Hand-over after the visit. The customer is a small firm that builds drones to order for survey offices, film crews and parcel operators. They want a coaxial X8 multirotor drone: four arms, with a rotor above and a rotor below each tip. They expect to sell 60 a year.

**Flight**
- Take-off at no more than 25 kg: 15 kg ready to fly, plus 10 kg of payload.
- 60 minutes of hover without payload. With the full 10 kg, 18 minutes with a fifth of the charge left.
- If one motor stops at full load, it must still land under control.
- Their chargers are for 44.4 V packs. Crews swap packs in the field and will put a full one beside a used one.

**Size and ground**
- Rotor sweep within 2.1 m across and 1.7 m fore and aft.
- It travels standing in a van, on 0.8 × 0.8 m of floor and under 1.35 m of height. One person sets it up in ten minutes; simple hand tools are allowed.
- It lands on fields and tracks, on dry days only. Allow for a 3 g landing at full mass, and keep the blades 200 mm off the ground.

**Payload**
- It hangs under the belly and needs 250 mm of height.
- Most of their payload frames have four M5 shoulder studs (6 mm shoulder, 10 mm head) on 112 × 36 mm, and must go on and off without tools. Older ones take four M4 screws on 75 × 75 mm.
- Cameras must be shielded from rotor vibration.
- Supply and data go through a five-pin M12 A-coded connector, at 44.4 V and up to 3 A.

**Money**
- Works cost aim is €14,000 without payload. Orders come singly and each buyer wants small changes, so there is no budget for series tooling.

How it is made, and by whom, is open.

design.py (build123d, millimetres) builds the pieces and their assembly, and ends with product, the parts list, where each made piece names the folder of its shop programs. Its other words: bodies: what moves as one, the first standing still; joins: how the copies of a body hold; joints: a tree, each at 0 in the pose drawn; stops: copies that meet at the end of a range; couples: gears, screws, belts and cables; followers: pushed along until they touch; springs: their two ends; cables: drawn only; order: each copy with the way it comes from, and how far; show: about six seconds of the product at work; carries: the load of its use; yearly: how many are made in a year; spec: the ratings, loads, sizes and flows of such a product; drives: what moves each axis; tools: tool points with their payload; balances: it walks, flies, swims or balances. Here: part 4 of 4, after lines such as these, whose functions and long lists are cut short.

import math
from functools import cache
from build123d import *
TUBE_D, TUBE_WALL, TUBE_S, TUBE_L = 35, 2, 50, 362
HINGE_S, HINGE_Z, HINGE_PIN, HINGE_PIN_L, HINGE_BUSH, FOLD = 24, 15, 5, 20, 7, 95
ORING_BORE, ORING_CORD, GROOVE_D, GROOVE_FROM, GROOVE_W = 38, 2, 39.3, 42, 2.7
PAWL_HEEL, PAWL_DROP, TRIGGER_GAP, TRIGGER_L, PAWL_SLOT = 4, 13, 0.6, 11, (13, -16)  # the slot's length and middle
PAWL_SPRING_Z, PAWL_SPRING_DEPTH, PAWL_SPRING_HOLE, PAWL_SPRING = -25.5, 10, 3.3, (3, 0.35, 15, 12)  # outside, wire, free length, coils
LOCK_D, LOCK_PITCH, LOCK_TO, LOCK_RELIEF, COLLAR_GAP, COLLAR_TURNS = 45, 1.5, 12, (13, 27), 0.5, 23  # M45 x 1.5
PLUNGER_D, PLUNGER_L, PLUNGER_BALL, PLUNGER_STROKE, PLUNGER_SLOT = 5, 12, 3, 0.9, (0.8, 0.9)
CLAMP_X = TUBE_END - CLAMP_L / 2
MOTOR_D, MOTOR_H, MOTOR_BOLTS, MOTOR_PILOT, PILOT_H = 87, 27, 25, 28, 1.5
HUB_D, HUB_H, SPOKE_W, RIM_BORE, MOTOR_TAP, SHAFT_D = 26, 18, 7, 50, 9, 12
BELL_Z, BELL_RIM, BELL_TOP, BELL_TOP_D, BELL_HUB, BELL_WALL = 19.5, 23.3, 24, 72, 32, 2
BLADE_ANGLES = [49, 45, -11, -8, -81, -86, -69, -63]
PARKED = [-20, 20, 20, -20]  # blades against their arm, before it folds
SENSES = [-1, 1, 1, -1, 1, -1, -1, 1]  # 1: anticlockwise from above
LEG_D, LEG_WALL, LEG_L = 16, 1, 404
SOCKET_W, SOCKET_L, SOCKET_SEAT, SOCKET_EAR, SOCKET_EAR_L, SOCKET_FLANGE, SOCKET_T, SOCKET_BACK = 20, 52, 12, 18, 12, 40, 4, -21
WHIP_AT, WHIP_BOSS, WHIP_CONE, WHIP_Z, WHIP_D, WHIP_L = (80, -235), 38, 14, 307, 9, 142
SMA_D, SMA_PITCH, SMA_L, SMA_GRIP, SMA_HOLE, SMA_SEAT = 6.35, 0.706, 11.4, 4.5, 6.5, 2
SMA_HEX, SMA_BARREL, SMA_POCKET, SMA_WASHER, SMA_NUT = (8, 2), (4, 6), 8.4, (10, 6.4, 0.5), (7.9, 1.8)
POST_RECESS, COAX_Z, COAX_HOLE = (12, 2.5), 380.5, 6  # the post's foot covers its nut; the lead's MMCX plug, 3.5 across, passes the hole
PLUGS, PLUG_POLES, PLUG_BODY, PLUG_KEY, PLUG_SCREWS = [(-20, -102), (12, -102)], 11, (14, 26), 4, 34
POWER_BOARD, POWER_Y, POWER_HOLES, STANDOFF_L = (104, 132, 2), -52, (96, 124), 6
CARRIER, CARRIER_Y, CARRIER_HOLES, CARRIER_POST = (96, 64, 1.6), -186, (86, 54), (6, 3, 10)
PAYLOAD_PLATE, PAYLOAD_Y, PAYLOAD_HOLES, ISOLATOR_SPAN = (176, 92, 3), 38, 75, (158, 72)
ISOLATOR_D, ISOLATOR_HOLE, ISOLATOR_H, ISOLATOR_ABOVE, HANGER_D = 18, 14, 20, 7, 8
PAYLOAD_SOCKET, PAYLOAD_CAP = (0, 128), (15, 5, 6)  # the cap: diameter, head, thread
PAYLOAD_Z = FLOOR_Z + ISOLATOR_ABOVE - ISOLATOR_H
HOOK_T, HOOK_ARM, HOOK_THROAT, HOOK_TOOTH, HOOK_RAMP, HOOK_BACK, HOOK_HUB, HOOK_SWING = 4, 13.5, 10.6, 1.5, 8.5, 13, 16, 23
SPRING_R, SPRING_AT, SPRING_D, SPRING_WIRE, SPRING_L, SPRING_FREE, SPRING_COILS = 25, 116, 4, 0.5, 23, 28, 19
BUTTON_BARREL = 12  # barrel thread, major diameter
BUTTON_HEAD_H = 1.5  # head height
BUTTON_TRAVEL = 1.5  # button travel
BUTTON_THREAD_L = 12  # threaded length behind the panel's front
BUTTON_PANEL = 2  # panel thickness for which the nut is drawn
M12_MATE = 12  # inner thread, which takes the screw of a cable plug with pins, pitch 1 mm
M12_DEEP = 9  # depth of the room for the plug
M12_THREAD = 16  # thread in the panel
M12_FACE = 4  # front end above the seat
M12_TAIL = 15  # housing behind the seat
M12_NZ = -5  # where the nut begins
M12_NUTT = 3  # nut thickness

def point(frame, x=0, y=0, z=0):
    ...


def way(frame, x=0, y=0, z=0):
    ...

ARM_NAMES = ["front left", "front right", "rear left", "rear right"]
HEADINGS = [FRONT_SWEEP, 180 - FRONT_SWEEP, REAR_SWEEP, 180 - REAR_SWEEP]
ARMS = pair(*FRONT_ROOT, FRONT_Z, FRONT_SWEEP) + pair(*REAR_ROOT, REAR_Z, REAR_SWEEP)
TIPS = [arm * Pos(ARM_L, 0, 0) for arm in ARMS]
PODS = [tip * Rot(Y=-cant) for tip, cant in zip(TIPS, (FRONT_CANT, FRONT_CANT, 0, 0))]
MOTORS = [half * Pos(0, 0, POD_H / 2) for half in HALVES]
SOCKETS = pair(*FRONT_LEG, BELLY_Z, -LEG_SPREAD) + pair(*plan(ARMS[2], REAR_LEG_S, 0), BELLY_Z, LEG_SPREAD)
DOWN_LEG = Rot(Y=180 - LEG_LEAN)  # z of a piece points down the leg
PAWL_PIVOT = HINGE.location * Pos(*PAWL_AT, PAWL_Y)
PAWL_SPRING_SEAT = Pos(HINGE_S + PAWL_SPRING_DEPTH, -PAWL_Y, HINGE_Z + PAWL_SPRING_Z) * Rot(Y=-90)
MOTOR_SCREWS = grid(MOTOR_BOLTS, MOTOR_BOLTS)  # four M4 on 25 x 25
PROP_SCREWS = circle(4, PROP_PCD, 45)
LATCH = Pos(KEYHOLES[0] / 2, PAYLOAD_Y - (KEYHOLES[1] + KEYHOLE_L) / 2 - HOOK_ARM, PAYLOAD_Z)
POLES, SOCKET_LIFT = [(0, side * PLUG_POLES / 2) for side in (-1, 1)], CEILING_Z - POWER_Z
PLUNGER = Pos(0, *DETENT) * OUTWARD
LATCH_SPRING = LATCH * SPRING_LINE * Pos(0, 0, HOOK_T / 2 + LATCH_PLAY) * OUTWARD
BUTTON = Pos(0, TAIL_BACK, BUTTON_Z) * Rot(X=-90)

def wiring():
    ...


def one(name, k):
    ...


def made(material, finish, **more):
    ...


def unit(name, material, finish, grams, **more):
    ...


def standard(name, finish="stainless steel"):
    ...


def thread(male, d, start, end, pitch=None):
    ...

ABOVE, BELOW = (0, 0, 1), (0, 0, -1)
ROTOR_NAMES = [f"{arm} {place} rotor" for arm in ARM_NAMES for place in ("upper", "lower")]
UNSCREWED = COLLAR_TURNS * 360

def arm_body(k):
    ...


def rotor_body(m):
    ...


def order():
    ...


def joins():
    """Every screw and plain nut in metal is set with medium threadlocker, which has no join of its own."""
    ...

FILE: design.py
def joints():
    listed = []
    for k, (name, arm) in enumerate(zip(ARM_NAMES, ARMS)):
        # In flight the collar holds the joint's land shut. Folded, the arm stands between its stop and the pawl.
        listed += [{"name": f"{name} fold", "type": "hinge", "on": "frame", "moves": f"{name} arm", "at": point(arm, HINGE_S, 0, HINGE_Z),
                    "axis": way(arm, y=-1), "range": [0, FOLD], "after": {f"{name} lock.turn": UNSCREWED}, "holds_by": [one("Fold pawl", k), one("Hinge root", k)]}]
        listed += [{"name": f"{name} pawl", "type": "hinge", "on": f"{name} arm", "moves": f"{name} pawl", "at": point(arm * PAWL_PIVOT),
                    "axis": way(arm, y=1), "range": [0, PAWL_DROP]}]
        # The collar turns and slides on the sleeve, drawn along by the root's thread. That thread locks itself, the O-ring drags and the plunger clicks.
        listed += [{"name": f"{name} lock", "type": "turn-slide", "on": f"{name} arm", "moves": f"{name} collar", "at": point(arm, LOCK_TO),
                    "axis": way(arm, x=1), "range": {"turn": [0, UNSCREWED], "slide": [0, COLLAR_TURNS * LOCK_PITCH]}}]
        listed += [{"name": f"{name} detent", "type": "slide", "on": "frame", "moves": f"{name} ball", "at": point(arm * PLUNGER), "axis": way(arm, x=-1),
                    "range": [0, PLUNGER_STROKE]}]
    for m, name in enumerate(ROTOR_NAMES):
        listed += [{"name": name, "type": "hinge", "on": f"{ARM_NAMES[m // 2]} arm", "moves": name, "at": point(MOTORS[m]),
                    "axis": way(PODS[m // 2], z=SENSES[m])}]
    return listed + [{"name": "arming", "type": "slide", "on": "frame", "moves": "button", "at": point(BUTTON, z=BUTTON_HEAD_H), "axis": way(BUTTON, z=-1),
                      "range": [0, BUTTON_TRAVEL]},
                     {"name": "payload latch", "type": "hinge", "on": "frame", "moves": "hook", "at": point(LATCH), "axis": list(ABOVE), "range": [0, HOOK_SWING]}]


def spun(turns):
    return {name: 360 * turns for name in ROTOR_NAMES}


def parked(turns):
    return {name: 360 * turns + SENSES[m] * (HEADINGS[m // 2] + PARKED[m // 2] - BLADE_ANGLES[m]) % 180 for m, name in enumerate(ROTOR_NAMES)}


def all_arms(joint, value):
    return {f"{name} {joint}": value for name in ARM_NAMES}


AL, HARD_AL = "aluminium 6061-T6", "aluminium 7075-T6"
ANODISED, FRAME, NYLON = "#1b1c20 anodised", "#25282c anodised", "#2b3036 plastic"
MOTOR = "brushless outrunner motor 8010, 87 x 27, 100 KV, 50 V, 1.4 kW, balanced"
CONNECTOR = "keyed anti-spark battery connector, 2 shrouded poles, 60 V, 110 A"
STRAP = "webbing strap 20 x 700 with a glass-filled nylon cam buckle"
BALL_PLUNGER = "ball plunger M5 x 12, slot, steel, 6 to 12 N"
PUSH_BUTTON = "panel push button 12 mm, momentary, flush, 2 A, with light ring"
ROUND_SOCKET = "circular connector M12 A, 5 pins, panel, front mount, 60 V, 4 A"
MADE = {
    "Lower deck": made(AL, FRAME), "Upper deck": made(AL, FRAME), "Top deck": made(AL, FRAME), "Side wall": made(AL, FRAME),
    "Cross wall": made(AL, FRAME), "Bulkhead": made("aluminium 5052-H32", FRAME), "Belly hatch": made(AL, FRAME),
    "Left pylon": made(AL, ANODISED), "Right pylon": made(AL, ANODISED),
    "Arm block": made(AL, "#33383d anodised"),
    "Hinge root": made(HARD_AL, ANODISED, threads=[thread(True, LOCK_D, (0, 0, 0), (LOCK_TO, 0, 0), LOCK_PITCH)]),
    "Hinge sleeve": made(HARD_AL, ANODISED), "Cable bush": made("acetal (POM)", "white plastic"), "Sleeve bush": made("acetal (POM)", "white plastic"),
    "Fold pawl": made(HARD_AL, ANODISED), "Pawl spring": made("stainless steel 304", "stainless steel"),
    "Lock collar": made(HARD_AL, "#4a4c52 anodised", threads=[thread(False, LOCK_D, (COLLAR_GAP, 0, 0), (LOCK_RELIEF[0], 0, 0), LOCK_PITCH)]),
    "Tube clamp": made(AL, "aluminium"), "Front cheek": made(HARD_AL, "aluminium"), "Rear cheek": made(HARD_AL, "aluminium"),
    "Block cable clamp": made("silicone", "black rubber"), "Tube cable clamp": made("silicone", "black rubber"),
    "Motor plate": made(AL, ANODISED), "Pod end cover": made("PA12", "black plastic"), "Propeller plate": made(HARD_AL, "aluminium"),
    "Leg block": made(AL, ANODISED), "Leg socket": made(AL, ANODISED),
    "Nose tray": made("PA12", NYLON), "Nose cover": made("PA12", "white paint"), "Rear cover": made("PA12", "white paint"), "Tail shell": made("PA12", NYLON),
    "Battery tray": made("PA12", NYLON),
    "Payload plate": made(AL, ANODISED), "Payload hook": made(AL, ANODISED), "Latch housing": made("PA12", NYLON),
    "Latch spring": made("stainless steel 304", "stainless steel"),
    "Power board": made("FR4", "green"), "Carrier board": made("FR4", "green"),
}

product = {
    "name": "Coaxial X8 multirotor drone",
    "yearly": 60,
    "balances": True,
    "pieces": {
        **{name: {"folder": name.lower().replace(" ", "_"), **piece} for name, piece in MADE.items()},
        "Anticlockwise propeller": unit("carbon propeller 29 x 9.5, anticlockwise", "carbon fibre on foam", "#9a9fa9 plastic", 100),
        "Clockwise propeller": unit("carbon propeller 29 x 9.5, clockwise", "carbon fibre on foam", "#9a9fa9 plastic", 100),
        "Motor base": unit(MOTOR, "aluminium", ANODISED, 55, threads=[thread(False, 4, (x, y, 0), (x, y, MOTOR_TAP)) for x, y in MOTOR_SCREWS]),
        "Stator winding": unit(MOTOR, "laminated steel and varnished copper", "copper", 105),
        "Motor bell": unit(MOTOR, "aluminium, steel and neodymium", ANODISED, 90,
                           threads=[thread(False, 3, (x, y, MOTOR_H), (x, y, BELL_Z)) for x, y in PROP_SCREWS]),
        "Speed controller": unit("potted brushless speed controller 12S, 50 V, 60 A, with bulk capacitors and limits on current, heat and braking voltage",
                                 "aluminium and resin", ANODISED, 74),
        "Phase plug": unit("keyed three-pole motor plug, 30 A, 60 A at peak", "PA6 with gilt brass contacts", "black plastic", 4),
        "Arm tube": unit(f"roll-wrapped carbon tube {TUBE_D} x {TUBE_D - 2 * TUBE_WALL}, plies lengthwise, 125 GPa, ground, cut to {TUBE_L} and drilled",
                         "carbon fibre", "#38393a plastic", 116),
        "Leg": unit(f"roll-wrapped carbon tube {LEG_D} x {LEG_D - 2 * LEG_WALL}, ground, cut to {LEG_L}", "carbon fibre", "#2c2d2f plastic", 30),
        "Collar plunger": unit(BALL_PLUNGER, "mild steel", "blackened steel", 1.4, threads=[thread(True, PLUNGER_D, (0, 0, -PLUNGER_L), (0, 0, 0))]),
        "Plunger ball": unit(BALL_PLUNGER, "hardened steel", "hardened steel", 0.11),
        "Battery pack": unit("lithium polymer battery pack 12S, 44.4 V, 15 Ah, with protection board and thermistor", "lithium cells in shrink wrap",
                             "#1f86f0 plastic", 2800),
        "Battery strap": unit(STRAP, "fabric", "black fabric", 14, flexible=True), "Strap buckle": unit(STRAP, "PA6-GF30", "black plastic", 8),
        "Battery socket": unit(CONNECTOR, "PA6 with gilt brass contacts", "#e0b020 plastic", 14,
                               threads=[thread(False, 3, (0, y, 0), (0, y, -SOCKET_LIFT)) for y in (-PLUG_SCREWS / 2, PLUG_SCREWS / 2)]),
        "Battery plug": unit(CONNECTOR, "PA6 with gilt brass contacts", "#e0b020 plastic", 16),
        "Autopilot": unit("autopilot module with barometer and three inertial sensors on its own tuned isolation, 5 V, 2.5 W", "aluminium", "#e06a1a anodised", 35),
        "Control radio": unit("radio receiver module 2.4 GHz, 5 V, 1 W", "aluminium", "aluminium", 16),
        "Telemetry radio": unit("radio modem module 868 MHz, 5 V, 2 W", "aluminium", "aluminium", 18),
        "Satellite receiver": unit("dual-antenna RTK satellite receiver module, 5 V, 1 W", "aluminium", "aluminium", 18),
        "Compass": unit("compass sensor module, 5 V, 0.1 W", "ABS", "black plastic", 10),
        "Traffic receiver": unit("ADS-B receiver module with built-in antenna, 5 V, 0.5 W", "ABS", "black plastic", 12),
        "Satellite antenna": unit("helical satellite antenna 19 x 46 with SMA plug", "ABS", "black plastic", 14,
                                  threads=[thread(False, SMA_D, (0, 0, POST_RECESS[1]), (0, 0, SMA_L - SMA_SEAT), SMA_PITCH)]),
        "Whip antenna": unit(f"whip antenna {WHIP_L} mm with SMA plug", "TPE on brass", "black plastic", 13,
                             threads=[thread(False, SMA_D, (0, 0, 0), (0, 0, SMA_GRIP), SMA_PITCH)]),
        "Antenna jack": unit("SMA bulkhead jack 1/4-36 x 11.4, on a coaxial lead with an MMCX plug", "brass, gold plated", "gold", 3,
                             threads=[thread(True, SMA_D, (0, 0, 0), (0, 0, SMA_L), SMA_PITCH)]),
        "Antenna washer": unit("toothed washer for 1/4 inch, 10 x 0.5", "phosphor bronze", "nickel", 0.2),
        "Arming switch": unit(PUSH_BUTTON, "stainless steel 304", "stainless steel", 5,
                              threads=[thread(True, BUTTON_BARREL, (0, 0, 0), (0, 0, -BUTTON_THREAD_L), 0.75)]),
        "Arming button": unit(PUSH_BUTTON, "stainless steel 304", "stainless steel", 0.8),
        "Switch nut": unit(PUSH_BUTTON, "nickel brass", "nickel", 1.1,
                           threads=[thread(False, BUTTON_BARREL, (0, 0, -BUTTON_PANEL), (0, 0, -BUTTON_PANEL - 3), 0.75)]),
        "Payload socket": unit(ROUND_SOCKET, "brass, nickel plated", "nickel", 18,
                               threads=[thread(True, M12_THREAD, (0, 0, -M12_TAIL), (0, 0, 0), 1.5),
                                        thread(False, M12_MATE, (0, 0, M12_FACE - M12_DEEP), (0, 0, M12_FACE), 1)]),
        "Socket insert": unit(ROUND_SOCKET, "pa66", "black plastic", 2), "Socket contacts": unit(ROUND_SOCKET, "brass, gold plated", "gold", 0.96),
        "Socket nut": unit(ROUND_SOCKET, "brass, nickel plated", "nickel", 2.8,
                           threads=[thread(False, M12_THREAD, (0, 0, M12_NZ), (0, 0, M12_NZ + M12_NUTT), 1.5)]),
        "Socket cap": unit("protective cap M12 x 1 for a socket, with seal", "pa66", "black plastic", 1.5,
                           threads=[thread(True, M12_MATE, (0, 0, -PAYLOAD_CAP[2]), (0, 0, 0), 1)]),
        "Antenna nut": unit("thin panel nut 1/4-36, hexagon 7.9, 1.8 thick, brass", "brass", "nickel", 0.39,
                            threads=[thread(False, SMA_D, (0, 0, 0), (0, 0, SMA_NUT[1]), SMA_PITCH)]),
        "Hinge pin": unit("hardened dowel pin 5 m6 x 20, stainless, ISO 8734", "hardened stainless steel 420", "stainless steel", 3.1),
        "Pawl pin": unit("hardened dowel pin 3 m6 x 10, stainless, ISO 8734", "hardened stainless steel 420", "stainless steel", 0.55),
        "Root dowel": unit("hardened dowel pin 4 m6 x 12, stainless, ISO 8734", "hardened stainless steel 420", "stainless steel", 1.2),
        "Hinge bush": unit("wrapped composite bush 5 x 7 x 10", "tinned steel, lined with bronze and PTFE", "zinc steel", 1.4),
        "Cross pin": unit("stainless spring pin ISO 8752-C 3 x 4", "hardened stainless steel 420", "stainless steel", 0.13),
        "Foot": unit("rubber ferrule for 16 mm tube", "rubber", "black rubber", 6),
        "Grommet": unit("rubber grommet for a 20 mm hole, 20 x 15, 1.5 mm panel", "rubber", "black rubber", 1.9),
        "Isolator": unit("rubber isolator bush 18 x 20 for a 14 mm hole", "rubber", "black rubber", 4.4),
        "Wall grommet": unit("rubber grommet for a 25 mm hole, 25 x 19, 1.5 mm panel", "rubber", "black rubber", 2.4),
        "Carrier post": unit("aluminium round spacer M3 x 10, threaded, outside 6", "aluminium", "aluminium", 0.61,
                             threads=[thread(False, 3, (0, 0, 0), (0, 0, CARRIER_POST[2]))]),
        "Cover sleeve": unit("aluminium round spacer M3 x 3, plain, outside 6", "aluminium", "aluminium", 0.16),
        "Cover washer": unit("large or penny washer ISO7093 M3, 9 x 0.8, stainless", "stainless steel", "stainless steel", 0.35),
        "Hanger": unit("aluminium round spacer M4 x 20, threaded, outside 8", "aluminium", "aluminium", 2,
                       threads=[thread(False, 4, (0, 0, 0), (0, 0, ISOLATOR_H))]),
        "Hanger washer": unit("large or penny washer M4, 16 x 1.2, stainless", "stainless steel", "stainless steel", 1.8),
        "Board spacer": standard(f"STANDOFF M3x{STANDOFF_L}"), "Payload nut": standard("CLINCH M4"),
        **{name: standard("CLINCH M3") for name in ("Hatch nut", "Bulkhead nut", "Cover nut")},
        "O-ring": standard(f"ORING {ORING_BORE}x{ORING_CORD}", "black rubber"), "Insert": standard("INSERT M3x4", "brass"),
        **{name: standard("ISO7380 M3x5") for name in ("Hatch screw", "Connector screw")},
        **{name: standard("ISO7380 M3x6") for name in ("Board screw", "Post screw", "Carrier screw")},
        **{name: standard("ISO7380 M3x8") for name in ("Floor screw", "Wall screw", "Flange screw", "Bulkhead screw", "Tail screw", "Long hatch screw",
                                                       "Block screw", "Clamp screw", "Index screw")},
        **{name: standard("ISO7380 M3x10") for name in ("Pylon screw", "Pod screw", "End screw", "Cover screw", "Unit screw")},
        **{name: standard("ISO7380 M4x10") for name in ("Leg block screw", "Hanger screw")},
        **{name: standard("ISO7380 M4x12") for name in ("Motor screw", "Socket screw")},
        "Corner screw": standard("ISO7380 M3x12"), "Clamp bolt": standard("ISO7380 M3x30"), "Latch screw": standard("ISO10642 M3x8"),
        "Root screw": standard("ISO4762 M4x14"), "Propeller screw": standard("ISO4762 M3x18"), "Pinch screw": standard("ISO4762 M4x20"),
        "Tapping screw": standard("TAPPING 2.9x9.5"), "Unit nut": standard("ISO10511 M3"),
    },
    "bodies": {"frame": ["Lower deck-1"],
               **{f"{name} arm": arm_body(k) for k, name in enumerate(ARM_NAMES)},
               **{f"{name} collar": [one("Lock collar", k)] for k, name in enumerate(ARM_NAMES)},
               **{name: rotor_body(m) for m, name in enumerate(ROTOR_NAMES)},
               **{f"{name} pawl": [one("Fold pawl", k)] for k, name in enumerate(ARM_NAMES)},
               **{f"{name} ball": [one("Plunger ball", k)] for k, name in enumerate(ARM_NAMES)},
               "button": ["Arming button-1"], "hook": ["Payload hook-1"]},
    "joins": joins(),
    "joints": joints(),
    "stops": [*[{"joint": f"{name} fold", "at": end, "between": [one("Hinge sleeve", k), one("Hinge root", k)]}
                for k, name in enumerate(ARM_NAMES) for end in (0, FOLD)],
              *[{"joint": f"{name} pawl", "at": PAWL_DROP, "between": [one("Fold pawl", k), one("Hinge sleeve", k)]} for k, name in enumerate(ARM_NAMES)],
              *[{"joint": "payload latch", "at": end, "between": ["Payload hook-1", "Latch housing-1"]} for end in (0, HOOK_SWING)]],
    "couples": [{"follows": f"{name} lock.slide", "drive": f"{name} lock.turn", "ratio": LOCK_PITCH / 360, "between": [one("Lock collar", k), one("Hinge root", k)]}
                for k, name in enumerate(ARM_NAMES)],
    "followers": [*[{"joint": f"{name} detent", "between": [one("Plunger ball", k), one("Lock collar", k)], "toward": -1} for k, name in enumerate(ARM_NAMES)],
                  *[{"joint": f"{name} pawl", "between": [one("Fold pawl", k), one("Hinge root", k)], "toward": 1} for k, name in enumerate(ARM_NAMES)]],
    "springs": [{"copy": "Latch spring-1", "from": ["hook", point(LATCH_SPRING)], "to": ["frame", point(LATCH_SPRING, z=SPRING_L)]},
                *[{"copy": one("Pawl spring", k), "from": [f"{name} arm", point(ARMS[k] * PAWL_SPRING_SEAT)],
                   "to": [f"{name} pawl", point(ARMS[k] * PAWL_SPRING_SEAT, z=PAWL_SPRING_DEPTH + TRIGGER_GAP)]} for k, name in enumerate(ARM_NAMES)]],
    # Direct drives of 100 rpm a volt: 0.095 N m an ampere, 19 A all day, 32 A at peak. At 3,500 rpm a propeller takes 3 N m and lifts 86 N, a pair 150 N.
    "drives": [{"joint": name, "by": [one("Motor base", m), one("Motor bell", m)], "rated": 1.8, "peak": 3, "speed": 21000, "brake": False}
               for m, name in enumerate(ROTOR_NAMES)],
    "tools": [{"on": "Payload plate-1", "at": [0, PAYLOAD_Y, PAYLOAD_Z - PAYLOAD_PLATE[2]], "payload_kg": 10}],
    "carries": [{"on": ["Payload plate-1"], "newtons": 100}],
    # 44.4 V: two 15 Ah packs, each with its own protection, by 8 AWG leads and 110 A anti-spark plugs to the power board, where each feeds the bus
    #   through its own ideal diode and shunts: an empty socket is dead, and no pack charges the other. Braking stops at 54 V on the bus.
    #   68 A in hover with full load, 152 A with all motors at their rating; the autopilot keeps the peak to 200 A. Pulling the plugs isolates all.
    #   Each motor: a 40 A fuse and an XT60 plug on the power board, a 14 AWG pair (30 A at peak), its own 60 A controller, set to limit
    #   at 32 A, and three phase wires on a keyed plug. No brake and no encoder: position comes from the phases.
    #   Through each folding joint the six leads run in one braided sleeve, which pushes its slack back into the tube; it is left out
    #   Payload socket: 44.4 V through a 4 A fuse, by one lead from the power board; its data, protected against 50 V, by one from the carrier board.
    # 5 V A and 5 V B: two fused 1.5 A regulators on the power board, set to 5.4 V, each by its own lead to the carrier board, where diodes join them;
    #   each of these leads carries one pack's voltage and current signals too. The autopilot reads both packs and both rails.
    #   From the carrier board, one lead and plug each: eight controller signals, two radios, satellite receiver, compass, traffic receiver.
    #   The last five have a current-limiting switch each, so a short in one leaves the autopilot and the others alive.
    #   The arming button and its lamp have their own lead. The autopilot reads it on the ground only, with the rotors at rest: a long press allows
    #   arming, and every power-up starts safe. Starting and stopping are by radio; the controllers also stop when their signal is lost.
    #   Four coaxial leads reach the antennas. A lead of several cores is drawn as one cable, and small plugs are left out
    "cables": wiring(),
    "order": order(),
    "show": [{"move": {"arming": BUTTON_TRAVEL, "payload latch": HOOK_SWING}, "seconds": 0.2}, {"move": {"arming": 0, "payload latch": 0}, "seconds": 0.2},
             {"move": spun(1), "seconds": 0.8}, {"move": spun(7), "seconds": 2, "steady": True}, {"move": parked(8), "seconds": 1},
             {"move": all_arms("lock.turn", UNSCREWED), "seconds": 0.8}, {"move": all_arms("fold", FOLD), "seconds": 1.2},
             {"move": all_arms("fold", 0), "seconds": 1}, {"move": all_arms("lock.turn", 0), "seconds": 0.6}],
    # The pieces weigh 14.4 kg, the leads and their plugs about 0.6 kg, so with the whole payload it takes off at 25 kg.
    # Watts and hours are those of hover without payload, to empty packs: 59 minutes, or 47 with a fifth in reserve.
    # The loads are a pod's peak thrust and a landing at 3 g.
    "spec": {"grams": 15000, "volts": 44.4, "watts": 1350, "run_hours": 1,
             "loads": [*[{"on": one("Arm tube", k), "newtons": 150, "way": [0, 0, 1], "at": point(TIPS[k], CLAMP_X)} for k in (0, 2)],
                       *[{"on": one("Leg", k), "newtons": 185, "way": [0, 0, 1], "at": point(SOCKETS[k] * DOWN_LEG, z=SOCKET_SEAT + LEG_L)} for k in (0, 2)]]},
}
